Several rehab clinics have asked us for a walking trainer for people recovering from a stroke or spinal injury. It's a leg exoskeleton in a wheeled lifting frame, with powered hips, knees and lift, and one attendant walks behind it. The clinics run it daily and pay for their own repairs, so their technician must be able to take off a failed leg with hand tools. Plan on 100 a year and a build cost near €15,000.

Patients are 1.55 to 1.85 m tall, 360 to 410 mm across the hips, and weigh up to 100 kg; count on 1,000 N raised or standing. We pick them up from a seat with the hip joint 670 mm above the floor, have them upright within a minute, and must be able to hold them with their feet clear. Each hip and knee needs 47 N m continuously. Hips go 15° back and 95° forward, knees 0 to 105°. Walking is about 0.2 m/s, for two hours on a charge, and the clinics' packs are 25.6 V. A therapist should set the fit with one hex key. On a stop, the legs must hold where they are and the patient must not drop.

It has to roll through a 1,000 mm door opening, stay under 1,250 mm long and 95 kg empty, and leave the floor clear for the attendant's feet. Handrails take 500 N downwards. Where the lift closes on the frame or passes a rail or case, keep the 25 mm finger gap of ISO 13854. It's indoor use, wiped with disinfectant. We're a small machining and sheet metal shop with two fitters, and there's no money for moulds or casting patterns.

**Design reasoning**

**What the patient asks of the machine**

The load cases are a raised patient, a standing patient and a swinging leg. Raised, the harness carries 1,000 N. Standing, the feet press on plates that rest on the floor through their soles, so body weight doesn't pass down the leg links. On a bent knee its moment does, so the share that the lift must carry has to be worked out.

A 100 kg patient's leg weighs about 16 kg and has the moment of 7 kg at the foot. With the exoskeleton's own leg, I estimate about 100 N m at the hip when the leg is held straight and level. In walking, the swinging leg loads the hip most with the thigh 27° forward and the knee bent 22°, which asks less than 100 × sin 27° = 45 N m. The 47 N m rating covers that, but not the level leg.

Body proportions give thighs of 380 to 453 mm. With the ankle axis 20 mm above the floor, the shank setting must run from about 469 to 554 mm. I allow 370 to 490 and 420 to 590 mm.

**A portal that leaves the floor open**

A single column behind the patient would need a foot or cross member where the attendant walks. Two side frames already have uprights, so each carries a 25 mm guide rod, 690 mm apart. The side frames are joined only by a head beam, a push bar and a cross tube at 825 mm.

The patient hangs about 320 mm ahead of the rods. With 25 kg of legs, that is 125 × 9.81 × 0.32 = 392 N m, or about 592 N m with both legs held level. The bushing centres on each rod are 86 mm apart, so each of the four takes 592 / 0.086 / 2 = 3.4 kN against its 6.7 kN rating. The rods are hollow, 15 mm inside, to save mass. Half the moment on one rod gives at most 296,000 / 1,335 = 222 MPa in hardened steel.

A lift pushing from below would also need a floor member. I hang a self-locking 3 kN actuator from the head beam instead, so its rod works in tension. Patient, waist unit and legs come to about 145 kg, or 1.4 kN. It travels 500 mm at 12 mm/s, taking the hips from 602 to 1,102 mm. A load pin at its lower end tells the controller when the feet have taken the weight.

**One drive for four joints**

A motor lying along the thigh would make a slimmer joint, but it adds a bevel stage. A coaxial drive is 118 mm long. At the widest hip setting its cap reaches 348 mm from the middle, which still fits between handrails 836 mm apart. The door allows that, so coaxial wins.

All four joints share a size 25 strain wave unit of 100:1 and a frameless 24 V motor. The motor's 0.7 N m × 100 at 70% efficiency gives 49 N m, and the reducer's rating caps it at 47. The peak is 1.5 × 100 × 0.7 = 105 N m, under the reducer's 110. At 2,500 rpm the joint turns at 150°/s; the fastest part of the stride is 28° of knee in 0.35 s, or 80°/s. The reducer's crossed roller bearing carries the limb.

A spring-applied 1.3 N m brake on each rotor holds 130 N m at the joint. Steel blocks end the travel at 21° back and 108° forward for the hip, and 0 and 120° for the knee. They act 38 mm from the axis, so a stall puts 105 / 0.038 = 2.8 kN on them. Two spigots in the reducer's case take it, at about 52 MPa in shear.

The housings are milled from 7075. The neck leaves only 2.5 mm of wall round the reducer.

**Ankles without motors**

Powered ankles would suit some patients, but each needs another drive at the far end of the leg. The bought reducer, motor and brake alone weigh 1.75 kg, which adds 1.75 × 9.81 × 0.88 = 15 N m at the hip. They would also raise the number of leg drives from four to six. I use a sprung ankle instead: 232 N on a pin 33 mm behind the axis holds the foot square with 7.7 N m. It gives way by 25° toes down, and the foot is free to turn 15° toes up.

**Fitting the patient by hand**

Motors for width and length would work for a few minutes per patient and cost money on every machine. A handwheel on each side turns an M16 × 2 screw and moves that hip along two 20 mm shafts. The gap between the hip joints runs from 320 to 460 mm.

Each thigh and shank has a steel rod in an aluminium tube, clamped by two M6 screws. A dog screw in a closed keyway stops the rod turning or pulling out. The rod is 19.75 mm with a 12 mm bore, so the knee's peak gives 105,000 / 653 = 161 MPa. The keyway faces sideways, near the neutral axis of that bending. The rods are 42CrMo4, ground and hard chromed for sliding.

**Holding people softly**

Chest belt, shoulder straps and two groin loops hold the trunk. The loops carry the lift load, with metal buckles rated at 9 kN. Cuffs at thigh and shin pass the drive forces to the leg. The fabric bands close on hook tape anywhere along the lap.

**Making a hundred a year**

Without moulds, the work goes to sawn and bent tube, laser-cut sheet and milled blocks. The frame is mostly 38 × 1.5 mm stainless 304 tube, TIG welded in a jig and passivated, because it is wiped daily. A 500 N load midway along the 640 mm handrail gives 500 × 640 / 4 = 80 N m and 53 MPa. Over its front end the load falls on the bow below, which steps 210 mm ahead of its post: about 500 × 640 / 535 × 0.21 = 126 N m, or 83 MPa. The plug hoods are printed in nylon and the thigh and shin shells are bent hot from sheet, so neither needs a mould.

Welding won't hold the guide rods parallel. Their lower brackets turn on the uprights, and both rod ends can shift 2 mm each way. The fitter runs the carriage to each end and tightens them there.

**Power, cables and the stop**

A 25.6 V, 12 Ah pack sits in a case on the cross tube and unplugs there. The control box rides on the back of the carriage, so leg cables never cross the lift travel. A clamped comb takes the pull off their connectors on the control board. Knee cables hang in loops from guides under the carriage, and a separate brake cable runs up each thigh.

Either stop button opens two relays in series and cuts the brakes' feed. All four brakes close, and the lift's screw locks itself.

**Assembly and repair**

The order is frame, casters, waist unit and rods, actuator, bench-tested drives, legs from the hip down, harness, then electrics. A whole leg comes off with four M6 screws, two locating dowels, five cable plugs and the brake cable's strap. Both hip drives use the same housings, and so do both knee drives; within the drives, only the stop blocks are handed.

**Check against the brief**

- Patient height: met, by the thigh and shank ranges above.
- Hip width: met, 320 to 460 mm.
- Patient load of 1,000 N: the lift has twice the force it needs; harness seams and anchors are to be tested. Bending of the windowed carriage plate has yet to be worked out.
- Pick-up height: met, 602 mm.
- Upright within a minute: met, 42 s for the full travel.
- Feet clear: met. A 1.85 m patient's hip stands near 1,027 mm on the plates, which leaves about 75 mm.
- Torque: not shown. 49 N m passes 47 by 4% on an assumed efficiency, in a sealed housing. Efficiency and winding heat must be measured, and the motor lengthened if they fall short.
- Joint ranges: met at the hip by the stops above. The knee goes past 90° only in sitting, so its 105° is missed elsewhere: the cross tube must move, or the clinics be asked whether sitting is enough.
- Speed: met, 1,020 mm in 4.2 s, or 0.24 m/s.
- Two hours on a charge: to be tested. The 307 Wh pack allows an average of 154 W.
- Pack voltage: met, 25.6 V.
- One hex key: met. The length clamps take a 5 mm key, and so does the M6 cap screw that sets the shin guard sideways. A button screw there would take a 4 mm one; the cap screw's head stands about 3 mm further out. The width needs none.
- Holding on a stop: the self-locking lift is rated 3 kN for its 1.4 kN. A tall patient's level leg misses it, as shown below; to be proved with a dummy.
- Leg removal with hand tools: met.
- Door: met, 910 mm with the casters trailing. Turned straight outwards, their brake pedals would reach 1,040 mm, so it has to go through straight.
- Length: met, about 1,104 mm.
- Mass: estimated at 84 kg without the cables, to be weighed.
- Clear floor: met in walking, with the post some 380 mm up for the shortest patient. At the 670 mm pick-up the lift post comes down to about 190 mm above the floor.
- Handrail: met, about 83 MPa at the worst place, in the bow, against 304's yield of about 205 MPa.
- Finger gap: met. With side frames 800 mm apart, the carriage would pass the uprights and rear rails with 12 mm and the push bar's ends with 15 mm. They stand 836 mm apart, which gives 30 and 33 mm there and 28.6 mm to the foam on the rails; over 25 mm is left when the rods are shifted by their 2 mm. The hanger ends 14 mm below its bolt, 26 mm above the raised actuator; at 16 mm it would miss the gap by 1 mm. A plain carriage plate would end 17 mm from the actuator's upper eye, and full-height centre webs 23 mm from the hanger. So the plate has a recess 9 mm deep there and the webs are cut 4 mm lower, which gives 25.8 and 26.9 mm. The gap is 26 mm under the head cover, 43.6 mm from handwheel to handrail, 26 mm from stop button to cross tube, and just over 25 mm from touch panel to battery case. Rods set 2 mm forward would leave 24 mm at the recess, and set 2 mm back about 23 mm at the battery case and 24 mm at the stop button. So the fitter tries all three places with a 25 mm gauge on the finished machine, and sets the rods again if it doesn't pass.
- Wiping: the drives are sealed. The control cover has vents, so it must be wiped, not sprayed. Bands, belt and foot straps miss this need: loop pile doesn't wipe clean, so it must shrink to the laps, on a wipeable fabric.
- Cost: not costed. Before release, quotes and shop hours must be set against €15,000, and the two fitters' time against two machines a week. The common drive, sprung ankles, hand settings and absence of moulds serve it.

Two hazards stay open. A heavy patient's straight leg held level takes nearly all the peak torque. A tall one's asks about 100 × 1,007 / 880 = 114 N m, over the 110 N m of the reducer through which the brake holds, so that pose must be barred. With the hip extended, a heel can meet the cross tube if the knee bends far. With the hips raised to 1,072 mm and 15° back, it does so near 80°, so the controller's 90° limit outside sitting must come down. Neither may rest on the walking program alone: a separate monitor, at the cost of a second processor, must trip the stop before a leg or the lift leaves its safe range. That range has to be worked out for all leg lengths and lift heights.

This need is missed so far: the model that follows doesn't have the monitor yet. To be done next are the safe range and the monitor, with no release before both are proved with a dummy.

design.py (build123d, millimetres) builds the pieces and their assembly, and ends with product, the parts list, where each made piece names the folder of its shop programs. Its other words: bodies: what moves as one, the first standing still; joins: how the copies of a body hold; joints: a tree, each at 0 in the pose drawn; stops: copies that meet at the end of a range; couples: gears, screws, belts and cables; followers: pushed along until they touch; rolls: how it runs on the floor; springs: their two ends; order: each copy with the way it comes from, and how far; show: about six seconds of the product at work; along: threaded on before the wire is fixed; carries: the load of its use; yearly: how many are made in a year; spec: the ratings, loads, sizes and flows of such a product; drives: what moves each axis; tools: tool points with their payload; harnesses: wires and cables with their ends, holds and runs, cut to length. Part 1 of 4:

FILE: design.py
"""Lower limb rehabilitation exoskeleton in a wheeled lifting frame: two powered hips, two powered knees and a powered lift."""
from math import cos, radians, sin

from build123d import *


# ---- Pose
HIP_POSE = {"left": -12, "right": 17}  # forward from upright
KNEE_POSE = {"left": 0, "right": 2}
SIDES = {"left": 1, "right": -1}
# hip, knee and ankle through one stride at a constant hip height, from heel strike; the swinging toe clears the floor by 18
GAIT = [(17, 4, 0), (17, 14, 1), (13, 16, 3), (8, 18, 10), (1, 15, 13), (-1, 21, 14), (-6, 22, 11), (-9, 25, 6), (4, 50, 0), (24, 62, 0), (33, 50, 0), (27, 22, 0)]
STRIDE, STRIDE_SECONDS, RAISED, LOWERED = 1020, 4.2, 100, -82
LEG_LOAD = 7  # kg; the 16 kg leg of a 100 kg patient hangs in all the cuffs, and has the moment of this much at the foot

# ---- General
LEAD_IN = 0.5
CLEARANCE = {3: 3.4, 4: 4.5, 5: 5.5, 6: 6.6, 8: 9, 10: 11}  # ISO 273 medium
COVER_T, COVER_R = 1.5, 2  # folded sheet
WASHER_D, WASHER_T = 22, 2

# ---- Frame: y = 0 at the uprights
FRAME_X = 418  # the carriage passes the uprights with a finger gap to ISO 13854
TUBE_D, TUBE_WALL, TUBE_BEND = 38, 1.5, 57
NOTCH_SET = 8  # a notched tube ends this far from its mate's axis
BASE_Z, STEP_Z, MID_Z, HAND_Z, PUSH_Z, UPRIGHT_TOP = 172, 620, 825, 978, 1280, 1416
BASE_FRONT, BASE_REAR = -735, 280
POST_Y, BOW_Y, HAND_Y, REAR_Y, REAR_END = -535, -745, -640, 220, 246
CROSS_Y = 190
PUSH_D, PUSH_Y, PUSH_BEND = 32, 200, 64
TUBE_CAP_T = 2
WRAP_D, WRAP_GAP = 48, 22
BASE_WRAP = (-625, 195)
CASTER_YS = (-688, 233)
CASTER_PAD, CASTER_HOLES = (74, 96, 5), (54, 76)
WHEEL_D, WHEEL_W, TRAIL, CASTER_PLATE_T = 100, 32, 38, 3
CASTER_H = BASE_Z - TUBE_D / 2 - CASTER_PAD[2]
BEAM_W, BEAM_H, BEAM_WALL, BEAM_Z = 40, 80, 2, 1366
HEAD_Z, HEAD_H, HEAD_R = 1322, 100, 20
HEAD_SCREW_X, HEAD_SCREW_Z = 371, 1336
RIVET_NUTS = {4: (6, 10), 6: (9, 14)}  # hole and length

# ---- Lift
LIFT_RANGE = (-370, 130)  # from a seated patient's hip height to 26 under the head cover, a finger gap to ISO 13854
GUIDE_X, GUIDE_D, GUIDE_L = 345, 25, 1060
ROD_PLATE_W, ROD_PLATE_T, ROD_PLATE_SCREWS, ROD_FLOAT = 34, 5, (32, 62), 2  # either end of a rod is set this far each way to suit the carriage
BRACKET_Z, BRACKET_H, BRACKET_R, BRACKET_FLOOR = 345, 48, 24, 8
BRACKET_EAR, BRACKET_EAR_T, BRACKET_GAP, BRACKET_NOSE = 34, 10, 0.5, 20
BRACKET_SCREWS = [(y, z) for y in (-28.5, 28.5) for z in (12, 36)]
ACTUATOR_Z, ACTUATOR_L, ACTUATOR_D, EYE_W, EYE_D = 520, 790, 38, 26, 10  # hangs from the head beam and pulls the post up
LIFT_MOTOR_Y, LIFT_MOTOR_TOP = -52, 180
LUG_T = 4
HANGER_END, EYE_RECESS, WEB_CUT = 14, (76, 26, 9), (62, 4)  # keep a finger gap between the raised carriage and the actuator's upper end
POST_W, POST_T, POST_FRONT, POST_TOP, POST_TIES = 46, 3, -14, 24, (640, 780, 890)
POST_SCREWS, KEEPER_AT, KEEPER_T = [(x, z) for x in (-10, 10) for z in (-56, 8)], 17, 2
WAIST_Z, CARRIAGE_H, CARRIAGE_Y, CARRIAGE_T = 1088, 156, 30, 12
BLOCK_W, BUSHING_D, BUSHING_L = 48, 40, 58  # ISO 10285 series 3
CLIP_D, CLIP_T, CLIP_GROOVE, BUSHING_SUNK = 42.5, 1.75, 1.85, 6  # DIN 472
BLOCK_SCREWS = [(x, z) for x in (-17.5, 17.5) for z in (-66, 66)]
CARRIAGE_BACK = CARRIAGE_Y + CARRIAGE_T

# ---- Waist unit: heights from its middle
WIDTH_RANGE = (-42, 28)  # each side: 320 to 460 between the legs
SHAFT_Y, SHAFT_Z, SHAFT_D, SHAFT_SEAT = -125, 34, 20, 18
END_X, END_T, END_H, END_NECK_Y, END_FRONT = 295, 25, 130, -72, -172
WEB_X, WEB_T, WEB_H, WEB_FRONT = 24, 16, 112, -213
WAIST_SCREW_Z = 40
TIE_D, WEB_CLIPS, SPINE_CLIP, CLIP_SCREW_X = 5, (-50, -150), 1165, WEB_X + WEB_T / 2  # three P-clips take the pull of the handset's cord
P_CLIP_W, P_CLIP_T, P_CLIP_REACH = 10, 1.2, 12
ARM_T, ARM_H, ARM_FOOT = 25, 44, (40, 106)
SLIDE_SEAT, SLIDE_D = 28, 34
SCREW_D, SCREW_PITCH, JOURNAL_D, COLLAR_D, COLLAR_T = 16, 2, 12, 22, 6  # M16
NUT_SEAT, NUT_FLANGE, NUT_FLANGE_T, NUT_SCREW_Y = 22, 39, 6, 15
THRUST_SEAT, THRUST_T = 16, 2
HANDWHEEL_D, HANDWHEEL_W, HUB_D, HUB_L = 90, 26, 36, 4  # passes the handrail with a finger gap to ISO 13854
HUB_BORE, HUB_SQUARE, SCREW_SQUARE = 24, 10, 9.94  # square to DIN 79
HUB_PLAY = 0.4  # end play of the width screw
WAIST_COVER_FRONT, WAIST_COVER_R, WAIST_COVER_SCREWS = -166, 20, [(x, z) for x in (-100, 100) for z in (-70, 70)]

# ---- Drive: z outward from the reducer's output face, y up the link
HIP_X, HIP_Y, HIP_Z = 212, -320, 972
HIP_RANGE, KNEE_RANGE, RATIO = (-21, 108), (0, 120), 100  # the controller bends a knee past 90 only in sitting, clear of the cross tube
RATED_TORQUE, PEAK_TORQUE = 47, 105  # N m, at 70% efficiency
NECK_D, NECK_Z = 90, 1
SQUARE, SQUARE_R, FLANGE_Z, JOINT_Z, HOUSING_END = 100, 18, 39, 45, 90
CORNER_SCREW = 39
REDUCER_D, REDUCER_L, CASE_PCD, CASE_SEAT = 85, 37, 76, 6  # size 25 flat strain wave unit
OUTPUT_D, OUTPUT_PCD, OUTPUT_BORE = 56, 42, 26
GENERATOR_Z, GENERATOR_T, GENERATOR_PCD, PILOT_D = 30, 6, 18, 12
SPIGOT_END = 47
FRONT_BEARING, REAR_BEARING = (25, 37, 7), (15, 24, 5)  # 6805 and 6802 with C3 clearance
FRONT_SEAT, REAR_SEAT = FRONT_BEARING[1] - 0.01, REAR_BEARING[1] + 0.02  # M7 locates the shaft; G7 lets the rear ring float
REAR_Z, WAVE_SPRING = 67, (23.5, 21, 1)
STATOR_D, STATOR_BORE, STATOR_Z, STATOR_L = 85, 53, 48, 18
ROTOR_BORE, ROTOR_Z, ROTOR_L = 38, 50, 14
WALL_Z, WALL_END, CHAMBER_D = 68, 74, 80
TAIL_D, TAIL_FLAT, TAIL_END, SHAFT_BORE = 14, 6, 92.5, 8
BRAKE_D, BRAKE_L, BRAKE_PCD = 56, 14.5, 50
SENSOR_ROD_D, SENSOR_ROD_Z, MAGNET_D, MAGNET_T, MAGNET_Z = 6, -7, 4, 2, 90  # magnetised across its diameter
CODE_DISC, CODE_DISC_Z, CODE_TRACK_R = (34.5, 11.5, 3), 89.7, 13.5  # the field of its 1.5 mm poles fades within 3 mm, short of the joint's sensor
ENCODER_D, ENCODER_PCD, ENCODER_Z, BOARD_T, ENCODER_NOTCH = 72, 63, 94, 1.6, (28, 14)
CAP_D, CAP_END, CAP_R, CAP_BORE, CAP_SPIGOT, CAP_SPACER = 86, 108, 7, 74, 6, 10
ORING_BORE, ORING_CORD = 77, 1.5
STOP_W, STOP_T, STOP_PLAY, RECESS_HALF, RECESS_DEEP = 9, 4, 0.3, 100, 7.5
CASE_COUNTERBORE = 7.4  # H8; two of them take the spigots of the stop
HIP_PLATE_W, HIP_PLATE_T = 60, 12
ARM_RISE = WAIST_Z - HIP_Z
HIP_SCREWS, HIP_DOWELS = [(x, y) for x in (-19, 19) for y in (-11, 11)], [(0, -11), (0, 11)]
KNEE_SOCKET_D, KNEE_SOCKET_TOP, KNEE_SOCKET_DEEP, KNEE_PIN_Y = 32, 80, 32, 64
HOOD_L, HOOD_W, HOOD_H, HOOD_WALL, HOOD_SCREW = 50, 48, 27.5, 2, 29
HOOD_Z = FLANGE_Z + 0.5 + HOOD_W / 2
GASKET_T, GASKET_GAP, GASKET_RIM = 1.5, 1, 3  # foam, squeezed by a third
PORT_Y, PORT_Z, PORT_WALL, PORT_OUT, BRAKE_PORT_X = 13, 12, 3, 13, -6
PORT_THREAD, HOOD_ROOF = 7, 3
PORT_MOUNTS = {12: (16, 1.5, 18), 8: (8, 1, 10)}  # by size of plug: mounting thread, its pitch, hexagon
WINDOW = (16, 24, 71)  # wire window: across, along the axis, middle

# ---- Legs: lengths down from the joint above
THIGH_L, SHANK_L = 400, 480
THIGH_RANGE, SHANK_RANGE = (-30, 90), (-60, 110)  # 370 to 490 and 420 to 590
LINK_Z = 12  # the tubes' axis, outward from the output face
DISC_T, SOCKET_W, SOCKET_TOP, SOCKET_END, TUBE_TOP, TUBE_PIN = 10, 36, 47, 92, 52, 70
LEG_TUBE_D, BARREL_D, NOSE_D, NOSE_L, LEG_BORE = 28, 35, 26, 16, 20
ROD_D, ROD_BORE, PIN_D, CLAMP_BORE = 19.75, 12, 6, 19.8
THIGH_BARREL, SHANK_BARREL = (190, 232), (228, 314)
KEY_BACK, KEYWAY_W, KEYWAY_DEEP, ROD_TAIL = 14, 4.1, 2.5, 12
CLAMP_L, CLAMP_SCREW_R, CLAMP_LUG, CLAMP_SCREWS, SLIT = 38, 19, (26, 22), (8, 28), 1.5
CUFF_CLAMP_W, CUFF_CLAMP_H, CUFF_LUG, CUFF_PINCH_R = 38, 34, (29, 16), 23
CUFF_SCREWS = [(x, y) for x in (-14.5, 14.5) for y in (-9, 9)]
CUFF_FACE = LINK_Z - CUFF_CLAMP_W / 2
CUFF_KEY, CUFF_KEY_SEAT, CUFF_SLIT = (4, 25), LEG_TUBE_D / 2 - 2.5, 4.3  # DIN 6885 A; the key stands in the clamp's slit
PLATE_T, SHIN_ARM_T = 6, 10
THIGH_CLAMP_AT, THIGH_BANDS_AT, SHIN_AT, SHIN_PAD_AT = 143, (228, 312), 128, 138
STRAPS_AT, STRAP_W, STRAP_T = {"thigh": (108, 175), "shank": (178,)}, 26, 2
STRAP_REACH, STRAP_TURN = 24, 30  # the brake cable lies outside and behind the thigh tube
BAND_T, BIND_W, END_BIND_W, BIND_T, BAND_SCREW = 5, 5, 7, 6, 10
BAND_SLEEVE, STRAP_SLEEVE, SLEEVE_GRIP = (8, 5.3, 5), (10, 6.4, 4), 0.3  # screws through fabric tighten on sleeves, which stay in their holes
THIGH_BAND_W, SHIN_BAND_W, SHELL_T = 64, 70, 3
SHELL_BEND, SHELL_WING, LINER_T = (70, 48), 14, 5
# loops, inside: outer flat, outer radius, front straight, inner radius
UPPER_LOOP, LOWER_LOOP, SHIN_LOOP = (40, 55, 46, 70), (40, 55, 30, 70), (14, 60, 22, 60)
SHIN_ARM_R, SHIN_ARM_W, SHIN_FORK_W, SHIN_ARM_END, SHIN_PLATE = 21, 22, 48, -116, (60, 52)
SHIN_SHELL_H, SHIN_PAD_H, SHIN_PAD_T = 140, 180, 5
BAND_Z = CUFF_FACE - PLATE_T - BAND_T  # inside of a band's outer flat
SHIN_FRONT, SHIN_Z = -87, CUFF_FACE - SHIN_ARM_T - BAND_T
SHIN_MIDDLE = SHIN_Z - SHIN_LOOP[1] - SHIN_LOOP[2] / 2
# loop, width, middle of the outer flat, angle that the free end laps on, and its side: in front -1, behind 1
BANDS = {"Upper": (UPPER_LOOP, THIGH_BAND_W, (0, BAND_Z), 36, -1), "Lower": (LOWER_LOOP, THIGH_BAND_W, (0, BAND_Z), 36, -1),
         "Shin": (SHIN_LOOP, SHIN_BAND_W, (SHIN_FRONT + SHIN_LOOP[0] / 2 + SHIN_LOOP[1], SHIN_Z), 80, 1)}
HOOK_T, BAND_TIP = 1.5, 5  # bands, belt and foot straps are faced with loop pile, so their hook tapes close anywhere along them

# ---- Ankle and foot: from the ankle axis
ANKLE_RANGE = (-25, 15)  # toes down, toes up
ANKLE_W, ANKLE_R, ANKLE_TOP, ANKLE_NECK, ANKLE_ROD_END, ANKLE_PIN_Y = 30, 17.5, 34, 8, 12, 25
PIVOT_D, PIVOT_HEAD_D, PIVOT_HEAD_T, ANKLE_BUSH_D, ANKLE_WASHER = 16, 17.5, 2, 19, 2
PIVOT_END = LINK_Z + ANKLE_W / 2 + 0.1
ANKLE_STOP_R, ANKLE_STOP_HALF, ANKLE_STOP_H = 12.5, 25, 9  # a curved lug ends the swing toes up
HEEL_PIN_D, HEEL_PIN = 12, polar(34, ANKLE_RANGE[0] / 2)  # lifts the plunger, whose stem ends the swing toes down
SPRING_D, SPRING_WIRE, SPRING_L, SPRING_FREE, SPRING_COILS = 19, 3, 58.5, 70, 10  # holds the foot square with 7.7 N m
SPRING_CASE_D, SPRING_ROOF, PLUNGER_T, STEM_D = 24, 4, 6, 11
SPRING_X, SPRING_Z = round(HEEL_PIN[0], 1), LINK_Z - ANKLE_W / 2 + SPRING_CASE_D / 2
SPRING_Y, PLUNGER_TRAVEL = HEEL_PIN[1] + HEEL_PIN_D / 2 + PLUNGER_T, round(-2 * HEEL_PIN[1], 1)
SPRING_CASE_TOP = round(SPRING_Y + SPRING_L + SPRING_ROOF)
CHEEK_T, CHEEK_REAR, TONGUE_L, TONGUE_T = 15, 44, 60, 10
CHEEK_Z = LINK_Z - ANKLE_W / 2 - ANKLE_WASHER
FOOT_W, TOE, HEEL, FOOT_Y, FOOT_T, SOLE_T, INSOLE_T = 110, 165, 85, -8, 6, 12, 4
FOOT_Z = CHEEK_Z - CHEEK_T - FOOT_W / 2
FOOT_SCREWS = [(x, d) for x in (-8, 34) for d in (27, 50)]  # fore and aft, in from the cheek's face
FOOT_STRAPS = {"instep": (-44, 36, 100), "toe": (-116, 30, 64)}  # place, width, height
FOOT_STRAP_T, FOOT_STRAP_R, FOOT_STRAP_LAP, HEEL_CUP_H = 4, 48, 45, 60

# ---- Trunk harness
SPINE_W, SPINE_T, SPINE_Z = 88, 12, (1032, 1400)
BACK_T, BACK_W, BACK_Z = 6, 330, (980, 1470)
BACK_SCREW_ZS, BACK_SCREW_X = (1088, 1380), 26
BACK_Y = WEB_FRONT - SPINE_T - BACK_T
PAD_T, PAD_COVER_T, BACK_PAD, LUMBAR_PAD_H = 12, 2, (350, 230), 140
BELT_Z, BELT_H, BELT_T, BELT_W, BELT_DEEP, BELT_R = 1178, 90, 5, 360, 225, 88
BELT_FRONT = BACK_Y - 2 * BELT_T - BELT_DEEP
BELT_LAP, BELT_PAD_W = 150, 160
PANEL_SIZE, PANEL_Z, PANEL_T, PANEL_TAB, PANEL_TAB_X = (212, 128), 1214, 5, (48, 16), 72
SIDE_PAD_H, SIDE_PAD_ARC, SIDE_PAD_TURN = 78, 50, 54
SHOULDER_X, SHOULDER_W, SHOULDER_T, SHOULDER_Z = 138, 52, 5, 1420
SHOULDER_PATH, SHOULDER_SCREWS = [52, (100, 30), 60, (80, 140), 99], (14, 38)
SHOULDER_TIP, STRAP_PATCH = (28, 44), (50, 48)  # width at the tip and length of the taper; the patch over the sternum seam
WEBBING_W, WEBBING_T, STERNUM_Z, BUCKLE_X, BUCKLE = 25, 1.5, 1315, -60, (52, 32, 10)
BUCKLE_BAR, BUCKLE_SEAM, STERNUM_TAIL, STERNUM_DROOP = 4, 8, 140, 13
SIDE_SLOPE, SIDE_RUN, SIDE_TAIL, SIDE_SCREW_ZS, WEBBING_SLEEVE = 8, 103, 120, (1180, 1205), (9, 6.4, 1.2)  # the buckle lets out 120 and takes in 125
SLING_W, SLING_T, SLING_R, SLING_DEEP, SLING_SLOPE, CROTCH = 60, 5, 60, 185, 50, (29, 868)  # two groin loops carry the raised patient
SLING_SIDE, SLING_SCREWS, SLING_TAIL = 238, (162, 187), 60  # along the slope from the crotch
SLING_WEBBING_W, SLING_BUCKLE, SLING_BUCKLE_AT, SLING_SLEEVE = 38, (62, 48, 10), 140, (10, 6.4, 6)
HANDSET, HANDSET_TURN, HANDSET_TAPE = (48, 90, 24), 28, (28, 56)  # parked behind the left arm; it sticks anywhere on the belt

# ---- Electrics
BOX_W, BOX_DEEP, BOX_FLANGE, BOX_SCREWS = 480, 75, 22, [(x, z) for x in (-253, 253) for z in (-50, 50)]
CONTROL_SIZE, CONTROL_Z, CONTROL_SPACER = (364, 96), 22, 8
CONTROL_SCREWS = [(x, 42) for x in (-176, -60, 60, 176)] + [(x, -42) for x in (-134, -59, -30, 30, 59, 134)]
COMB_L, COMB_W, COMB_H, COMB_SEAT, COMB_SCREWS = 470, 15, 12, 4.5, (-205, -134, -59, -30, 30, 59, 134, 205)
WAYS = {"knee motor": (170, 6.2), "knee encoder": (147, 5.4), "knee brake": (122, 4.2), "hip motor": (98, 7.2), "hip encoder": (74, 5.4)}  # place, cable diameter
COMB_WAYS = {"battery": (14, 11.6), "lift": (-44, 7), "load pin": (-14, 4), "handset": (44, 6.2),
             **{f"{hand} {name}": (side * x, d) for hand, side in SIDES.items() for name, (x, d) in WAYS.items()}}
CLIP_EYE = (-P_CLIP_REACH, P_CLIP_T + COMB_WAYS["handset"][1] / 2)
TAB_X, TAB_W, TAB_H, TAB_SCREWS = 194, 48, 91, (-17, 17)  # the cable guides throw the knee loops clear of the legs
HEADER_PEGS = {"hip motor": [(-6.3, 6.6), (6.3, 6.6)], "knee motor": [(-4.2, 6.6), (4.2, 6.6)], "lift": [(-4.2, 6.6), (4.2, 6.6)],  # Mini-Fit and Micro-Fit headers
               "encoder": [(-2.35, 4.6), (2.35, 4.6)], "brake": [(0, 4.6)], "load pin": [(0, 4.6)], "handset": [(0, 4.6)]}
COVER_PLUGS = {"on switch": (-129, 38, 2), "touch panel": (24, 38, 4), "stop button": (129, 38, 5)}  # place and ways: no two fit each other
MODULE, MODULE_POWER_PINS = (36, 34, 16), [(-4, 13), (4, 13), (8, -13), (0, -13), (-8, -13)]
MODULES = {f"{hand} {kind}": (-side * x, 4) for hand, side in SIDES.items() for kind, x in (("hip", 100), ("knee", 158))}
SCREEN, SCREEN_CUT, BUTTON_X, ROCKER_CUT = (146, 96), (136, 86), 210, (19.2, 12.9)
SCREEN_Z = 25  # above the battery case, even for the shortest patient
CASE_W, CASE_DEEP, CASE_H, CASE_LIP, CASE_SCREWS = 322, 140, 72, 24, [(-100, 15), (100, 15)]
CASE_X, CASE_Z, CASE_BRACKET_X = 30, MID_Z + TUBE_D / 2, 90
BATTERY, BATTERY_X, BATTERY_PAD_T, GLAND_AT, GLAND_D = (240, 116, 62), -32, 3, (136, 6), 20
CRADLE_T, LID_PAD = 10, (160, 25, 8)  # the cover squeezes its pad to 5.5
BATTERY_VOLTS, CHARGE_AT, BATTERY_PLUGS_Z = 25.6, (40, 36), 52


# ======== Sketch and feature helpers
def top(z):
    return Plane.XY.offset(z)


def under(z):
    """A face that looks down; its y runs against the piece's."""
    return Plane((0, 0, z), (1, 0, 0), (0, 0, -1))


def at_x(x, way=1):
    """A face that looks along x; its coordinates are (way * y, z)."""
    return Plane((x, 0, 0), (0, way, 0), (way, 0, 0))


def at_y(y, way=-1):
    """A face that looks along y; its coordinates are (-way * x, z)."""
    return Plane((0, y, 0), (-way, 0, 0), (0, way, 0))


def polar(r, angle):
    return r * cos(radians(angle)), r * sin(radians(angle))


def ring_of(pcd, count, first=0):
    return [polar(pcd / 2, first + 360 * k / count) for k in range(count)]


def corners(x, y):
    return [(a * x, b * y) for a in (-1, 1) for b in (-1, 1)]


CENTRE = [(0, 0)]
DOWN, UP = (Align.CENTER, Align.CENTER, Align.MAX), (Align.CENTER, Align.CENTER, Align.MIN)
CASE_HOLES, OUTPUT_HOLES, GENERATOR_HOLES = ring_of(CASE_PCD, 8, 22.5), ring_of(OUTPUT_PCD, 6), ring_of(GENERATOR_PCD, 4)
BRAKE_HOLES, ENCODER_HOLES, CORNER_HOLES = ring_of(BRAKE_PCD, 3, 30), ring_of(ENCODER_PCD, 3, 30), corners(CORNER_SCREW, CORNER_SCREW)


def holes(face, points, d, depth, mouth=0):
    """Holes from a face into the piece being built; mouth is the width of a 45 degree lead-in or countersink."""
    with Locations(face), Locations(*points):
        Cylinder(d / 2, depth, align=DOWN, mode=Mode.SUBTRACT)
        if mouth:
            Cone(d / 2, d / 2 + mouth, mouth, align=DOWN, mode=Mode.SUBTRACT)


def boss(face, d, height, points=CENTRE):
    with Locations(face), Locations(*points):
        Cylinder(d / 2, height, align=UP)


def block(x, y, z, mode=Mode.ADD):
    with Locations((sum(x) / 2, sum(y) / 2, sum(z) / 2)):
        Box(abs(x[1] - x[0]), abs(y[1] - y[0]), abs(z[1] - z[0]), mode=mode)


def span(size):
    return -size / 2, size / 2


def outline(plane, points):
    """A closed sketch through (u, v) corners; a third number rounds that corner."""
    if sum(a[0] * b[1] - a[1] * b[0] for a, b in zip(points, points[1:] + points[:1])) < 0:
        points = points[::-1]
    with BuildSketch(plane) as sketch:
        Polygon(*[p[:2] for p in points], align=None)
        for u, v, r in (p for p in points if len(p) == 3):
            fillet(sketch.vertices().sort_by_distance((u, v, 0))[0], r)
    return sketch.sketch


def both_halves(points):
    """An outline's upper half, completed by its mirror image."""
    return points + [(p[0], -p[1], *p[2:]) for p in points[::-1]]


def panel(plane, width, height, r, points=CENTRE):
    with BuildSketch(plane) as sketch:
        with Locations(*points):
            RectangleRounded(width, height, r)
    return sketch.sketch


def arc_slot(plane, r, first, last, width):
    with BuildSketch(plane) as sketch:
        with BuildLine(mode=Mode.PRIVATE):
            arc = CenterArc((0, 0), r, first, last - first)
        SlotArc(arc, width)
    return sketch.sketch


def walk(start, heading, moves, aside=0):
    """The straights (two points) and bends (three) of a strip. A move is a length, or (angle, radius) with left turns positive."""
    here, parts = Vector(start), []
    for move in moves:
        right = Vector(polar(1, heading - 90))
        if isinstance(move, tuple):
            angle, r = move[0], move[1] if move[0] > 0 else -move[1]
            centre = here - right * r
            parts.append([centre + Vector(polar(r + aside, heading - 90 + angle * k / 2)) for k in range(3)])
            heading += angle
            here = centre + Vector(polar(r, heading - 90))
        else:
            there = here + Vector(polar(move, heading))
            parts.append([here + right * aside, there + right * aside])
            here = there
    return parts


def strip(plane, start, heading, moves, t):
    """The section of a folded or rolled strip; its thickness lies to the right of the path."""
    near, far = walk(start, heading, moves), walk(start, heading, moves, t)
    with BuildSketch(plane) as sketch:
        with BuildLine():
            for points in near + far + [[near[0][0], far[0][0]], [near[-1][-1], far[-1][-1]]]:
                Line(*points) if len(points) == 2 else ThreePointArc(*points)
        make_face()
    return sketch.sketch


def end_corners(part, t, width):
    """The short edges at the four corners of a strip."""
    ends = [f for f in part.faces().filter_by(GeomType.PLANE) if sorted(round(e.length, 3) for e in f.edges()) == [t, t, width, width]]
    return ShapeList(e for f in ends for e in f.edges() if abs(e.length - t) < 0.001)


def sleeve(d, bore, length, start=0):
    with BuildPart() as part:
        boss(top(start), d, length)
        if bore:
            holes(top(start + length), CENTRE, bore, length)
    return part.part


def bent_tube(points, d, bore, radius, notches=()):
    """A tube swept through corner points, and notched for frame tubes at (point, direction)."""
    with BuildPart() as part:
        with BuildLine() as path:
            FilletPolyline(*points, radius=radius)
        with BuildSketch(Plane(points[0], z_dir=Vector(points[1]) - Vector(points[0]))):
            Circle(d / 2)
            Circle(bore / 2, mode=Mode.SUBTRACT)
        sweep(path=path.wire())
        for point, way in notches:
            notch(point, way)
    return part.part


def notch(point, way):
    with Locations(Plane(point, z_dir=way)):
        Cylinder(TUBE_D / 2, 3 * TUBE_D, mode=Mode.SUBTRACT)


# ======== Frame
X, Y, Z = Vector(1, 0, 0), Vector(0, 1, 0), Vector(0, 0, 1)
BOW_PATH = [(0, POST_Y, BASE_Z - MID_Z + NOTCH_SET), (0, POST_Y, STEP_Z - MID_Z), (0, BOW_Y, STEP_Z - MID_Z), (0, BOW_Y, 0), (0, -NOTCH_SET, 0)]
BOW_NOTCHES = [((0, POST_Y, BASE_Z - MID_Z), Y), ((0, 0, 0), Z)]
HAND_PATH = [(0, HAND_Y, MID_Z - HAND_Z + NOTCH_SET), (0, HAND_Y, 0), (0, -NOTCH_SET, 0)]
HAND_NOTCHES = [((0, HAND_Y, MID_Z - HAND_Z), Y), ((0, 0, 0), Z)]
PUSH_PATH = [(-FRAME_X, 1.5 * NOTCH_SET, 0), (-FRAME_X, PUSH_Y, 0), (FRAME_X, PUSH_Y, 0), (FRAME_X, 1.5 * NOTCH_SET, 0)]
PUSH_NOTCHES = [((-FRAME_X, 0, 0), Z), ((FRAME_X, 0, 0), Z)]
ROD_HOLE, ROD_PLATE_HOLES = GUIDE_D + 2 * ROD_FLOAT + 1, [(side * (GUIDE_X - x), 0) for side in (1, -1) for x in ROD_PLATE_SCREWS]


def frame_tube(start, end, notched):
    with BuildPart() as part:
        add(sleeve(TUBE_D, TUBE_D - 2 * TUBE_WALL, end - start, start))
        for z in notched:
            notch((0, 0, z), Y)
    return part.part


def make_base_rail():
    return frame_tube(0, BASE_REAR - BASE_FRONT, [])


def make_upright():
    return frame_tube(NOTCH_SET, UPRIGHT_TOP - BASE_Z, [0])


def make_rear_post():
    return frame_tube(NOTCH_SET, MID_Z - BASE_Z - NOTCH_SET, [0, MID_Z - BASE_Z])


def make_rear_rail():
    return frame_tube(NOTCH_SET, REAR_END, [0])


def make_cross_tube():
    return frame_tube(NOTCH_SET - FRAME_X, FRAME_X - NOTCH_SET, [-FRAME_X, FRAME_X])


def make_front_bow():
    return bent_tube(BOW_PATH, TUBE_D, TUBE_D - 2 * TUBE_WALL, TUBE_BEND, BOW_NOTCHES)


def make_handrail():
    return bent_tube(HAND_PATH, TUBE_D, TUBE_D - 2 * TUBE_WALL, TUBE_BEND, HAND_NOTCHES)


def make_push_bar():
    return bent_tube(PUSH_PATH, PUSH_D, PUSH_D - 2 * TUBE_WALL, PUSH_BEND, PUSH_NOTCHES)


def make_tube_cap():
    return sleeve(TUBE_D, 0, TUBE_CAP_T)


def make_caster_pad():
    with BuildPart() as part:
        extrude(panel(Plane.XY, *CASTER_PAD[:2], 8), CASTER_PAD[2])
        holes(top(CASTER_PAD[2]), corners(CASTER_HOLES[0] / 2, CASTER_HOLES[1] / 2), CLEARANCE[6], CASTER_PAD[2])
    return part.part


def make_head_beam():
    with BuildPart() as part:
        with BuildSketch(Plane.YZ):
            RectangleRounded(BEAM_W, BEAM_H, 2 * BEAM_WALL)
            RectangleRounded(BEAM_W - 2 * BEAM_WALL, BEAM_H - 2 * BEAM_WALL, BEAM_WALL, mode=Mode.SUBTRACT)
        extrude(amount=FRAME_X - NOTCH_SET, both=True)
        for side in SIDES.values():
            notch((side * FRAME_X, 0, 0), Z)
            holes(top(BEAM_H / 2), [(side * GUIDE_X, 0)], ROD_HOLE, BEAM_H)
            holes(at_y(side * BEAM_W / 2, side), [(x, HEAD_SCREW_Z - BEAM_Z) for x in (-HEAD_SCREW_X, HEAD_SCREW_X)], RIVET_NUTS[4][0], BEAM_WALL, LEAD_IN)
        holes(top(BEAM_H / 2), ROD_PLATE_HOLES, RIVET_NUTS[6][0], BEAM_WALL, LEAD_IN)
    return part.part


def make_rod_plate():  # tightened with the carriage run up to it
    first, last = -ROD_PLATE_W / 2, ROD_PLATE_SCREWS[-1] + WASHER_D / 2 + ROD_FLOAT
    with BuildPart() as part:
        extrude(panel(Plane.XY, last - first, ROD_PLATE_W, 6, [((first + last) / 2, 0)]), ROD_PLATE_T)
        holes(top(ROD_PLATE_T), CENTRE, GUIDE_D + 0.2, ROD_PLATE_T)
        holes(top(ROD_PLATE_T), [(x, 0) for x in ROD_PLATE_SCREWS], CLEARANCE[6] + 2 * ROD_FLOAT, ROD_PLATE_T)
    return part.part


def make_lift_hanger():  # under the head beam; origin at the actuator's eye
    rise, half = BEAM_Z - BEAM_H / 2 - ACTUATOR_Z - ACTUATOR_L, BEAM_W / 2 - 2 * BEAM_WALL
    with BuildPart() as part:
        extrude(outline(Plane.XY, [(-half, rise), (-half, -HANGER_END, 15), (half, -HANGER_END, 15), (half, rise)]), LUG_T)
        holes(top(LUG_T), CENTRE, EYE_D + 0.2, LUG_T)
    return part.part


def make_tray_bracket():  # origin on the cross tube's axis
    r = TUBE_D / 2
    with BuildPart() as part:
        extrude(outline(Plane.XY, [(-28, r), (-28, -28, 24), (16, -28, 24), (90, r - 8, 4), (90, r)]), LUG_T)
        holes(top(LUG_T), CENTRE, TUBE_D, LUG_T)
        block(span(TUBE_D), (0, r), (0, LUG_T), Mode.SUBTRACT)
    return part.part


BOW_WRAP_PATH = [(0, POST_Y, BASE_Z - MID_Z + WRAP_D / 2), *BOW_PATH[1:4], (0, HAND_Y - WRAP_GAP, 0)]
HAND_WRAP_PATH = [(0, HAND_Y, MID_Z - HAND_Z + WRAP_D / 2 + 2), HAND_PATH[1], (0, -TUBE_D / 2, 0)]


def make_bow_wrap():
    return bent_tube(BOW_WRAP_PATH, WRAP_D, TUBE_D, TUBE_BEND)


def make_handrail_wrap():
    return bent_tube(HAND_WRAP_PATH, WRAP_D, TUBE_D, TUBE_BEND)


def make_mid_wrap():
    return sleeve(WRAP_D, TUBE_D, -HAND_Y - WRAP_GAP - TUBE_D / 2)


def make_base_wrap():
    with BuildPart() as part:
        add(sleeve(WRAP_D, TUBE_D, BASE_WRAP[1] - BASE_WRAP[0], BASE_WRAP[0]))
        holes(at_y(-WRAP_D / 2), [(0, 0), (0, POST_Y)], TUBE_D - 0.5, WRAP_D / 2)
    return part.part


def make_head_band():
    with BuildPart() as part:
        extrude(strip(Plane.XY, (-0.1, HEAD_R), 180, [FRAME_X - 0.1, (180, HEAD_R), 2 * FRAME_X, (180, HEAD_R), FRAME_X - 0.1], COVER_T), HEAD_H - COVER_T)
        holes(at_y(-HEAD_R - COVER_T), [(x, HEAD_SCREW_Z - HEAD_Z) for x in (-HEAD_SCREW_X, HEAD_SCREW_X)], CLEARANCE[4], 2 * (HEAD_R + COVER_T))
    return part.part


def make_head_lid():
    with BuildPart() as part:
        with BuildSketch():
            SlotCenterToCenter(2 * FRAME_X, 2 * (HEAD_R + COVER_T))
        extrude(amount=COVER_T)
    return part.part


def make_rod_bracket():  # x runs from the upright to the guide rod
    reach, ear = FRAME_X - GUIDE_X, BRACKET_GAP + BRACKET_EAR_T
    with BuildPart() as part:
        extrude(outline(Plane.XY, both_halves([(BRACKET_GAP, BRACKET_EAR), (ear, BRACKET_EAR, 2), (ear, BRACKET_R, 7), (reach - 15, BRACKET_NOSE, 20), (reach + BRACKET_NOSE, BRACKET_NOSE, 14)])), BRACKET_H)
        holes(top(BRACKET_H), CENTRE, TUBE_D, BRACKET_H)
        with BuildSketch(top(BRACKET_FLOOR)):
            with Locations((reach, 0)):
                SlotCenterToCenter(2 * ROD_FLOAT, GUIDE_D + 0.06)
        extrude(amount=BRACKET_H, mode=Mode.SUBTRACT)
        holes(at_x(BRACKET_GAP, -1), BRACKET_SCREWS, 5, 2 * BRACKET_EAR_T)
        holes(at_y(-BRACKET_NOSE), [(reach, BRACKET_H / 2)], 6, BRACKET_NOSE)
    return part.part


def make_bracket_cap():
    ear = BRACKET_GAP + BRACKET_EAR_T
    with BuildPart() as part:
        extrude(outline(Plane.XY, both_halves([(-BRACKET_GAP, BRACKET_EAR), (-ear, BRACKET_EAR, 1), (-ear, BRACKET_R - 1), (-BRACKET_R - 1, BRACKET_R - 1, 12)])), BRACKET_H)
        holes(top(BRACKET_H), CENTRE, TUBE_D, BRACKET_H)
        holes(at_x(-ear, -1), BRACKET_SCREWS, CLEARANCE[5], BRACKET_EAR_T)
    return part.part


def make_battery_tray():
    r, t = COVER_R, COVER_T
    with BuildPart() as part:
        wall, lip = CASE_H - r - t, CASE_LIP - r - t
        extrude(strip(Plane.XZ, (t - CASE_W / 2, CASE_H), -90, [wall, (90, r), CASE_W - 2 * (r + t), (90, r), wall], t), CASE_DEEP / 2 - r - 2 * t, both=True)
        extrude(strip(Plane.YZ, (t - CASE_DEEP / 2, CASE_LIP), -90, [lip, (90, r), CASE_DEEP - 2 * (r + t), (90, r), lip], t), CASE_W / 2 - r - 2 * t, both=True)
        holes(at_y(-CASE_DEEP / 2), CASE_SCREWS, 5.4, CASE_DEEP)  # M4 clinch nuts
        holes(top(t), [GLAND_AT], GLAND_D + 0.2, t)  # M20 gland
        holes(at_x(CASE_W / 2), [CHARGE_AT], PORT_MOUNTS[12][0] + 0.3, t)  # M12 socket, mounted by M16 x 1.5
    return part.part


def make_battery_cover():
    wall = CASE_H - COVER_R - 4
    with BuildPart() as part:
        extrude(strip(Plane.YZ, (CASE_DEEP / 2, 4), 90, [wall, (90, COVER_R), CASE_DEEP - 2 * COVER_R, (90, COVER_R), wall], COVER_T), CASE_W / 2, both=True)
        holes(at_y(-CASE_DEEP), CASE_SCREWS, CLEARANCE[4], 2 * CASE_DEEP)
    return part.part


def flat_pad(width, height, r, t):
    with BuildPart() as part:
        extrude(panel(Plane.XY, width, height, r), t)
    return part.part


def make_battery_pad():
    return flat_pad(*BATTERY[:2], 6, BATTERY_PAD_T)


def make_battery_cradle():
    with BuildPart() as part:
        extrude(panel(Plane.XY, CASE_W - 8, CASE_DEEP - 10, 4), CRADLE_T)
        extrude(panel(Plane.XY, *BATTERY[:2], 6, [(BATTERY_X, 0)]), CRADLE_T, mode=Mode.SUBTRACT)
        holes(top(CRADLE_T), [GLAND_AT], 31, CRADLE_T)
    return part.part


def make_lid_pad():
    return flat_pad(*LID_PAD[:2], 4, LID_PAD[2])


# ======== Carriage and waist unit: origin between the guide rods
BLOCK_HOLES = [(side * GUIDE_X + x, z) for side in (1, -1) for x, z in BLOCK_SCREWS]
END_HOLES, WEB_HOLES = corners(END_X + END_T / 2, WAIST_SCREW_Z), corners(WEB_X + WEB_T / 2, WAIST_SCREW_Z)
COVER_X = (END_X + WEB_X + WEB_T) / 2
COVER_HOLES = [(side * COVER_X + x, z) for side in (1, -1) for x, z in WAIST_COVER_SCREWS]
TAB_HOLES = [(side * TAB_X + x, CARRIAGE_T / 2) for side in (1, -1) for x in TAB_SCREWS]
COMB_Z = (COMB_H - CARRIAGE_H) / 2
ARM_X = HIP_X + FLANGE_Z - HIP_PLATE_T - ARM_T  # inner face of a hip arm
SLIDE_L = END_X - WIDTH_RANGE[1] - ARM_X - ARM_T
SCREW_TIP = ARM_X - NUT_FLANGE_T + WIDTH_RANGE[0] - END_X


def make_carriage_plate():  # z points forward from the back face
    face = top(CARRIAGE_T)
    with BuildPart() as part:
        extrude(panel(Plane.XY, 2 * GUIDE_X + BLOCK_W, CARRIAGE_H, 3), CARRIAGE_T)
        extrude(panel(face, 190, 56, 12, [(x, 22) for x in (-146, 146)]), -CARRIAGE_T, mode=Mode.SUBTRACT)
        extrude(panel(face, 190, 28, 12, [(x, -43) for x in (-146, 146)]), -CARRIAGE_T, mode=Mode.SUBTRACT)
        extrude(panel(face, EYE_RECESS[0], 2 * EYE_RECESS[1], 8, [(0, CARRIAGE_H / 2)]), -EYE_RECESS[2], mode=Mode.SUBTRACT)
        holes(face, BLOCK_HOLES, CLEARANCE[6], CARRIAGE_T)
        holes(face, END_HOLES, CLEARANCE[8], CARRIAGE_T)
        holes(face, POST_SCREWS, 6, CARRIAGE_T)
        holes(under(0), WEB_HOLES, CLEARANCE[8], CARRIAGE_T, 4.46)  # ISO 10642
        holes(face, COVER_HOLES + BOX_SCREWS + [(x, COMB_Z) for x in COMB_SCREWS], 4, CARRIAGE_T)
        holes(face, [(x, y + CONTROL_Z) for x, y in CONTROL_SCREWS], 3, CARRIAGE_T)
        holes(at_y(-CARRIAGE_H / 2), TAB_HOLES, 4, 13)
    return part.part


def make_bearing_block():
    with BuildPart() as part:
        with BuildSketch():
            Circle(BLOCK_W / 2)
            Rectangle(BLOCK_W, CARRIAGE_Y, align=(Align.CENTER, Align.MIN))
        extrude(amount=CARRIAGE_H / 2, both=True)
        holes(top(CARRIAGE_H / 2), CENTRE, BUSHING_D - 4, CARRIAGE_H)
        for face in (top(CARRIAGE_H / 2), under(-CARRIAGE_H / 2)):
            holes(face, CENTRE, BUSHING_D, BUSHING_L + BUSHING_SUNK, LEAD_IN)
            holes(face.offset(CLIP_GROOVE - BUSHING_SUNK), CENTRE, CLIP_D, CLIP_GROOVE)
        holes(at_y(CARRIAGE_Y, 1), BLOCK_SCREWS, 6, 13)
    return part.part


def make_end_block():  # x is the product's y; z = 0 is the inner face
    neck = WEB_H / 2 + COVER_T
    with BuildPart() as part:
        extrude(outline(Plane.XY, both_halves([(CARRIAGE_Y, neck), (END_NECK_Y + 14, neck, 12), (END_NECK_Y, END_H / 2, 6), (END_FRONT, END_H / 2, 34)])), END_T)
        extrude(panel(under(0), 86, 60, 12, [(-32, 0)]), 5 - END_T, mode=Mode.SUBTRACT)
        holes(under(0), [(SHAFT_Y, z) for z in (-SHAFT_Z, SHAFT_Z)], SHAFT_D, SHAFT_SEAT, LEAD_IN)
        holes(under(0), [(SHAFT_Y, 0)], THRUST_SEAT, END_T, LEAD_IN)
        holes(at_x(CARRIAGE_Y), [(z, END_T / 2) for z in (-WAIST_SCREW_Z, WAIST_SCREW_Z)], 8, 24)
    return part.part


def make_centre_web():
    with BuildPart() as part:
        block((WEB_FRONT, CARRIAGE_Y), span(WEB_H), (0, WEB_T))
        holes(top(WEB_T), [(SHAFT_Y, z) for z in (-SHAFT_Z, SHAFT_Z)], SHAFT_D, WEB_T, LEAD_IN)
        extrude(panel(Plane.XY, 96, 50, 12, [(-50, -16)]), WEB_T, mode=Mode.SUBTRACT)
        block((CARRIAGE_Y - WEB_CUT[0], CARRIAGE_Y), (WEB_H / 2 - WEB_CUT[1], WEB_H / 2), (0, WEB_T), Mode.SUBTRACT)
        holes(at_y(-WEB_H / 2), [(y, WEB_T / 2) for y in WEB_CLIPS], 4, 11)
        for x, way in ((CARRIAGE_Y, 1), (WEB_FRONT, -1)):
            holes(at_x(x, way), [(z, WEB_T / 2) for z in (-WAIST_SCREW_Z, WAIST_SCREW_Z)], 8, 24)
    return part.part


def make_lift_post():  # a channel round the actuator, from the carriage plate down to the lower eye
    t, inner, eye = POST_T, POST_W / 2 - POST_T, ACTUATOR_Z - WAIST_Z
    flange, foot, side = CARRIAGE_Y - 2 * t - POST_FRONT, eye - KEEPER_AT - 10, at_x(POST_W / 2)
    with BuildPart() as part:
        extrude(strip(top(foot), (inner, POST_FRONT), 90, [flange, (90, t), 2 * (inner - t), (90, t), flange], t), POST_TOP - foot)
        fillet(end_corners(part, t, POST_TOP - foot), 8)
        holes(side, [(0, eye)], EYE_D + 0.2, POST_W)
        holes(at_x(-POST_W / 2, -1), [(0, eye - KEEPER_AT)], 4, t)
        holes(side, [(y, z - WAIST_Z) for y in (-4, 10) for z in POST_TIES], TIE_D, POST_W)
        holes(at_y(CARRIAGE_Y, 1), POST_SCREWS, CLEARANCE[6], t)
    return part.part


def make_clevis_spacer():
    return sleeve(16, 11, (POST_W - EYE_W) / 2 - POST_T - 0.2)


def make_hip_arm():  # origin on the width screw; z = 0 is the inner face
    reach, (foot_w, foot_h) = HIP_Y - SHAFT_Y, ARM_FOOT
    with BuildPart() as part:
        extrude(outline(Plane.XY, both_halves([(foot_w / 2, foot_h / 2, 16), (-foot_w / 2, foot_h / 2, 16), (-foot_w / 2, ARM_H / 2, 12), (reach - HIP_PLATE_W / 2, ARM_H / 2, 3)])), ARM_T)
        holes(top(ARM_T), [(0, -SHAFT_Z), (0, SHAFT_Z)], SLIDE_SEAT, ARM_T, LEAD_IN)
        holes(under(0), CENTRE, NUT_SEAT, ARM_T, LEAD_IN)
        holes(under(0), [(-NUT_SCREW_Y, 0), (NUT_SCREW_Y, 0)], 4, 13)
        holes(top(ARM_T), [(reach + x, y) for x, y in HIP_SCREWS], 6, 17)
        holes(top(ARM_T), [(reach + x, y) for x, y in HIP_DOWELS], 5, 12, LEAD_IN)
    return part.part


def flanged_bush(bore, seat, length, flange, flange_t):
    """The flange stands on z = 0 and the seat hangs under it."""
    b, s, f, c = bore / 2, seat / 2, flange / 2, 0.3
    with BuildPart() as part:
        revolve(outline(Plane.XZ, [(b + c, -length), (s - LEAD_IN, -length), (s, LEAD_IN - length), (s, 0), (f, 0), (f, flange_t), (b, flange_t), (b, c - length)]), Axis.Z)
    return part.part


def make_slide_bush():  # pressed in, 0.06 tight, which closes the bore by 0.04
    return flanged_bush(SHAFT_D + 0.1, SLIDE_SEAT + 0.06, ARM_T, SLIDE_D, SLIDE_L)


def make_thrust_bush():  # pressed in, 0.04 tight
    return flanged_bush(JOURNAL_D, THRUST_SEAT + 0.04, END_T, COLLAR_D, THRUST_T)


def make_width_nut():
    with BuildPart() as part:
        add(flanged_bush(SCREW_D, NUT_SEAT - 0.06, ARM_T, NUT_FLANGE, NUT_FLANGE_T))
        holes(top(NUT_FLANGE_T), [(-NUT_SCREW_Y, 0), (NUT_SCREW_Y, 0)], CLEARANCE[4], NUT_FLANGE_T)
    return part.part


def make_width_screw():  # z = 0 at the end block's inner face
    r, j, collar, end = SCREW_D / 2, JOURNAL_D / 2 - 0.04, -THRUST_T - COLLAR_T, END_T + HUB_PLAY + HUB_BORE
    with BuildPart() as part:
        revolve(outline(Plane.XZ, [(0, SCREW_TIP), (r - 1.5, SCREW_TIP), (r, SCREW_TIP + 1.5), (r, collar - 5), (r - 1.5, collar - 5), (r - 1.5, collar), (COLLAR_D / 2, collar),
                                   (COLLAR_D / 2, -THRUST_T), (j, -THRUST_T), (j, end - LEAD_IN), (j - LEAD_IN, end), (0, end)]), Axis.Z)
        holes(under(SCREW_TIP), CENTRE, 6, 15)
        holes(top(end), CENTRE, 6, 15)
        with BuildSketch(top(END_T)):
            Rectangle(COLLAR_D, COLLAR_D)
            Rectangle(SCREW_SQUARE, SCREW_SQUARE, mode=Mode.SUBTRACT)
        extrude(amount=end - END_T, mode=Mode.SUBTRACT)
    return part.part


def make_large_washer():
    return sleeve(WASHER_D, CLEARANCE[6], WASHER_T)


def make_handwheel():
    r, end = HANDWHEEL_D / 2, HUB_L + HANDWHEEL_W
    with BuildPart() as part:
        revolve(outline(Plane.XZ, [(0, 0), (HUB_D / 2, 0), (HUB_D / 2, HUB_L), (r, HUB_L, 4), (r, end, 4), (0, end)]), Axis.Z)
        holes(top(end), CENTRE, HANDWHEEL_D - 22, end - HUB_BORE)
        holes(top(end), ring_of(HANDWHEEL_D + 18, 12, 15), 24, HANDWHEEL_W)  # finger flutes
        block(span(HUB_SQUARE), span(HUB_SQUARE), (0, HUB_BORE), Mode.SUBTRACT)
    return part.part


def make_waist_cover():
    t, r, half = COVER_T, COVER_R, WEB_H / 2
    flange, deep = CARRIAGE_H / 2 - half - r - t, CARRIAGE_Y - WAIST_COVER_FRONT - r - 2 * t - WAIST_COVER_R
    moves = [flange, (-90, r + t), deep, (90, WAIST_COVER_R), WEB_H - 2 * WAIST_COVER_R, (90, WAIST_COVER_R), deep, (-90, r + t), flange]
    with BuildPart() as part:
        extrude(strip(Plane.YZ, (CARRIAGE_Y, CARRIAGE_H / 2), -90, moves, t), (END_X - WEB_X - WEB_T) / 2 - 0.5, both=True)
        slot = [(ARM_X + ARM_T / 2 + sum(WIDTH_RANGE) / 2 - COVER_X, 0)]
        extrude(panel(at_y(WAIST_COVER_FRONT), ARM_T + WIDTH_RANGE[1] - WIDTH_RANGE[0] + 6, ARM_H + 6, 4, slot), -t, mode=Mode.SUBTRACT)
        holes(at_y(CARRIAGE_Y - t), WAIST_COVER_SCREWS, CLEARANCE[4], t)
    return part.part


def make_control_cover():  # z points back from the carriage plate
    t, r = COVER_T, COVER_R
    foot, wall, flap = BOX_FLANGE - r, BOX_DEEP - 2 * (r + t), BOX_DEEP - r - t - 0.5
    with BuildPart() as part:
        moves = [foot, (-90, r + t), wall, (90, r), BOX_W - 2 * (r + t), (90, r), wall, (-90, r + t), foot]
        extrude(strip(Plane.XZ, (BOX_W / 2 + BOX_FLANGE, 0), 180, moves, t), CARRIAGE_H / 2 - r - 2 * t, both=True)
        moves = [flap, (90, r), CARRIAGE_H - 2 * (r + t), (90, r), flap - 2 * COMB_W]
        extrude(strip(Plane.YZ, (CARRIAGE_H / 2 - t, 0.5), 90, moves, t), BOX_W / 2 - r - 2 * t, both=True)
        extrude(panel(top(BOX_DEEP), SCREEN_CUT[0] + 1, SCREEN_CUT[1] + 1, 1, [(0, SCREEN_Z)]), -t, mode=Mode.SUBTRACT)
        holes(top(BOX_DEEP), [(BUTTON_X, 0)], 22.3, t)  # IEC 60947-5-1 panel hole
        block((-BUTTON_X - ROCKER_CUT[0] / 2, ROCKER_CUT[0] / 2 - BUTTON_X), span(ROCKER_CUT[1]), (BOX_DEEP - t, BOX_DEEP), Mode.SUBTRACT)
        holes(top(t), BOX_SCREWS, CLEARANCE[4], t)
        vents = [(side * (100 + 10 * k), y) for side in (-1, 1) for k in range(7) for y in (-40, 40)]
        extrude(panel(top(BOX_DEEP), 4, 36, 1.5, vents), -t, mode=Mode.SUBTRACT)
    return part.part


def make_cable_comb():  # two of them squeeze the cables
    with BuildPart() as part:
        block(span(COMB_L), (0, COMB_W), span(COMB_H))
        for x, d in COMB_WAYS.values():
            holes(top(COMB_H / 2), [(x, 0)], d - 0.2, COMB_H)
        holes(at_y(0), [(x, 0) for x in COMB_SCREWS], CLEARANCE[4], COMB_W)
        holes(at_y(COMB_W, 1), [(x, 0) for x in COMB_SCREWS], 8, COMB_SEAT)
    return part.part

def make_cable_guide():  # hangs under the carriage plate
    t, r, face = COVER_T, COVER_R, CARRIAGE_BACK + COMB_W - 3.2
    with BuildPart() as part:
        extrude(strip(Plane.YZ, (face - t, -TAB_H), 90, [TAB_H - r - t, (90, r), face - t - r - CARRIAGE_Y], t), TAB_W / 2, both=True)
        fillet(end_corners(part, t, TAB_W), 4)
        holes(top(0), [(x, CARRIAGE_Y + CARRIAGE_T / 2) for x in TAB_SCREWS], CLEARANCE[4], t)
        holes(at_y(face, 1), [(x, 7 + 11 * k - TAB_H) for x in (-11, 0, 11) for k in range(5)], TIE_D, t)
    return part.part


def of_kind(table, name):
    """A table's entry for a cable, by the end of the cable's name."""
    return next((entry for kind, entry in table.items() if name.endswith(kind)), None)


def make_control_board():
    with BuildPart() as part:
        extrude(panel(Plane.XY, *CONTROL_SIZE, 2), BOARD_T)
        holes(top(BOARD_T), CONTROL_SCREWS, 3.2, BOARD_T)
        holes(top(BOARD_T), [(u - x, v - CONTROL_SIZE[1] / 2) for name, (x, _) in COMB_WAYS.items() for u, v in of_kind(HEADER_PEGS, name) or ()], 3, BOARD_T)
        holes(top(BOARD_T), [(x + u, y + v) for x, y in MODULES.values() for u, v in MODULE_POWER_PINS], 1.8, BOARD_T)
    return part.part


# ======== Drives
def gear_housing(mount):
    """Neck and square flange round the reducer, in one piece with the mount that leads to the link above."""
    with BuildPart() as part:
        boss(top(NECK_Z), NECK_D, FLANGE_Z - NECK_Z)
        extrude(panel(top(FLANGE_Z), SQUARE, SQUARE, SQUARE_R), JOINT_Z - FLANGE_Z)
        boss(top(JOINT_Z), STATOR_D - 0.04, SPIGOT_END - JOINT_Z)
        chamfer(part.edges().sort_by(Axis.Z)[-1], LEAD_IN)
        add(mount)
        holes(under(NECK_Z), CENTRE, REDUCER_D, REDUCER_L - NECK_Z, LEAD_IN)
        holes(top(SPIGOT_END), CENTRE, FRONT_SEAT, FRONT_BEARING[2], LEAD_IN)
        holes(top(SPIGOT_END), CENTRE, FRONT_BEARING[1] - 3, SPIGOT_END - REDUCER_L)
        holes(top(SPIGOT_END), CASE_HOLES, 4, SPIGOT_END - REDUCER_L)
        holes(top(JOINT_Z), CORNER_HOLES, CLEARANCE[5], JOINT_Z - FLANGE_Z)
    return part.part


def lobe(plane, d, width, end, root_r, end_r=0):
    """A disc with a tongue that runs along y to end, blended at its root."""
    with BuildSketch(plane) as sketch:
        Circle(d / 2)
        with Locations((0, end / 2)):
            Rectangle(width, abs(end))
        fillet([v for v in sketch.vertices() if abs(abs(v.X) - width / 2) < 0.01 and abs(v.Y) < d / 2], root_r)
        if end_r:
            fillet([v for v in sketch.vertices() if abs(v.Y - end) < 0.01], end_r)
    return sketch.sketch


def make_hip_housing():
    with BuildPart() as plate:
        extrude(lobe(top(FLANGE_Z), NECK_D, HIP_PLATE_W, ARM_RISE + ARM_H / 2, 9, 8), -HIP_PLATE_T)
        face = under(FLANGE_Z - HIP_PLATE_T)
        screws = [(x, y - ARM_RISE) for x, y in HIP_SCREWS]
        holes(face, screws, CLEARANCE[6], HIP_PLATE_T)
        holes(top(FLANGE_Z), [(x, -y) for x, y in screws], 11, 5)
        holes(face, [(x, y - ARM_RISE) for x, y in HIP_DOWELS], 5.02, HIP_PLATE_T, LEAD_IN)
    return gear_housing(plate.part)


def make_knee_housing():
    with BuildPart() as socket:
        extrude(lobe(top(NECK_Z), NECK_D, KNEE_SOCKET_D + 4, SQUARE / 2, 9), FLANGE_Z - NECK_Z)
        boss(at_y(SQUARE / 2, 1), KNEE_SOCKET_D, KNEE_SOCKET_TOP - SQUARE / 2, [(0, LINK_Z)])
        holes(at_y(KNEE_SOCKET_TOP, 1), [(0, LINK_Z)], LEG_BORE, KNEE_SOCKET_DEEP, LEAD_IN)
        holes(top(LINK_Z + KNEE_SOCKET_D / 2), [(0, KNEE_PIN_Y)], PIN_D, KNEE_SOCKET_D)
    return gear_housing(socket.part)


def make_motor_housing():
    with BuildPart() as part:
        extrude(panel(top(JOINT_Z), SQUARE, SQUARE, SQUARE_R), HOUSING_END - JOINT_Z)
        fillet(part.edges().group_by(Axis.Z)[-1], 3)
        holes(under(JOINT_Z), CENTRE, STATOR_D, STATOR_Z + STATOR_L - JOINT_Z, LEAD_IN)
        holes(under(JOINT_Z), CENTRE, CHAMBER_D, WALL_Z - JOINT_Z)
        boss(top(REAR_Z), REAR_BEARING[1] + 6, WALL_Z - REAR_Z)
        holes(under(REAR_Z), CENTRE, REAR_SEAT, REAR_BEARING[2] + WAVE_SPRING[2], LEAD_IN)
        holes(top(HOUSING_END), CENTRE, CHAMBER_D, HOUSING_END - WALL_END, 1)
        holes(top(WALL_END), CENTRE, REAR_BEARING[1] - 5, WALL_END - WALL_Z)
        holes(top(WALL_END), BRAKE_HOLES + ENCODER_HOLES, 3, WALL_END - WALL_Z)
        holes(under(JOINT_Z), CORNER_HOLES, 5, 14)
        roof = at_y(SQUARE / 2, 1)
        extrude(panel(roof, *WINDOW[:2], 5, [(0, WINDOW[2])]), -12, mode=Mode.SUBTRACT)
        holes(roof, [(-HOOD_SCREW, HOOD_Z), (HOOD_SCREW, HOOD_Z)], 3, 8)
    return part.part
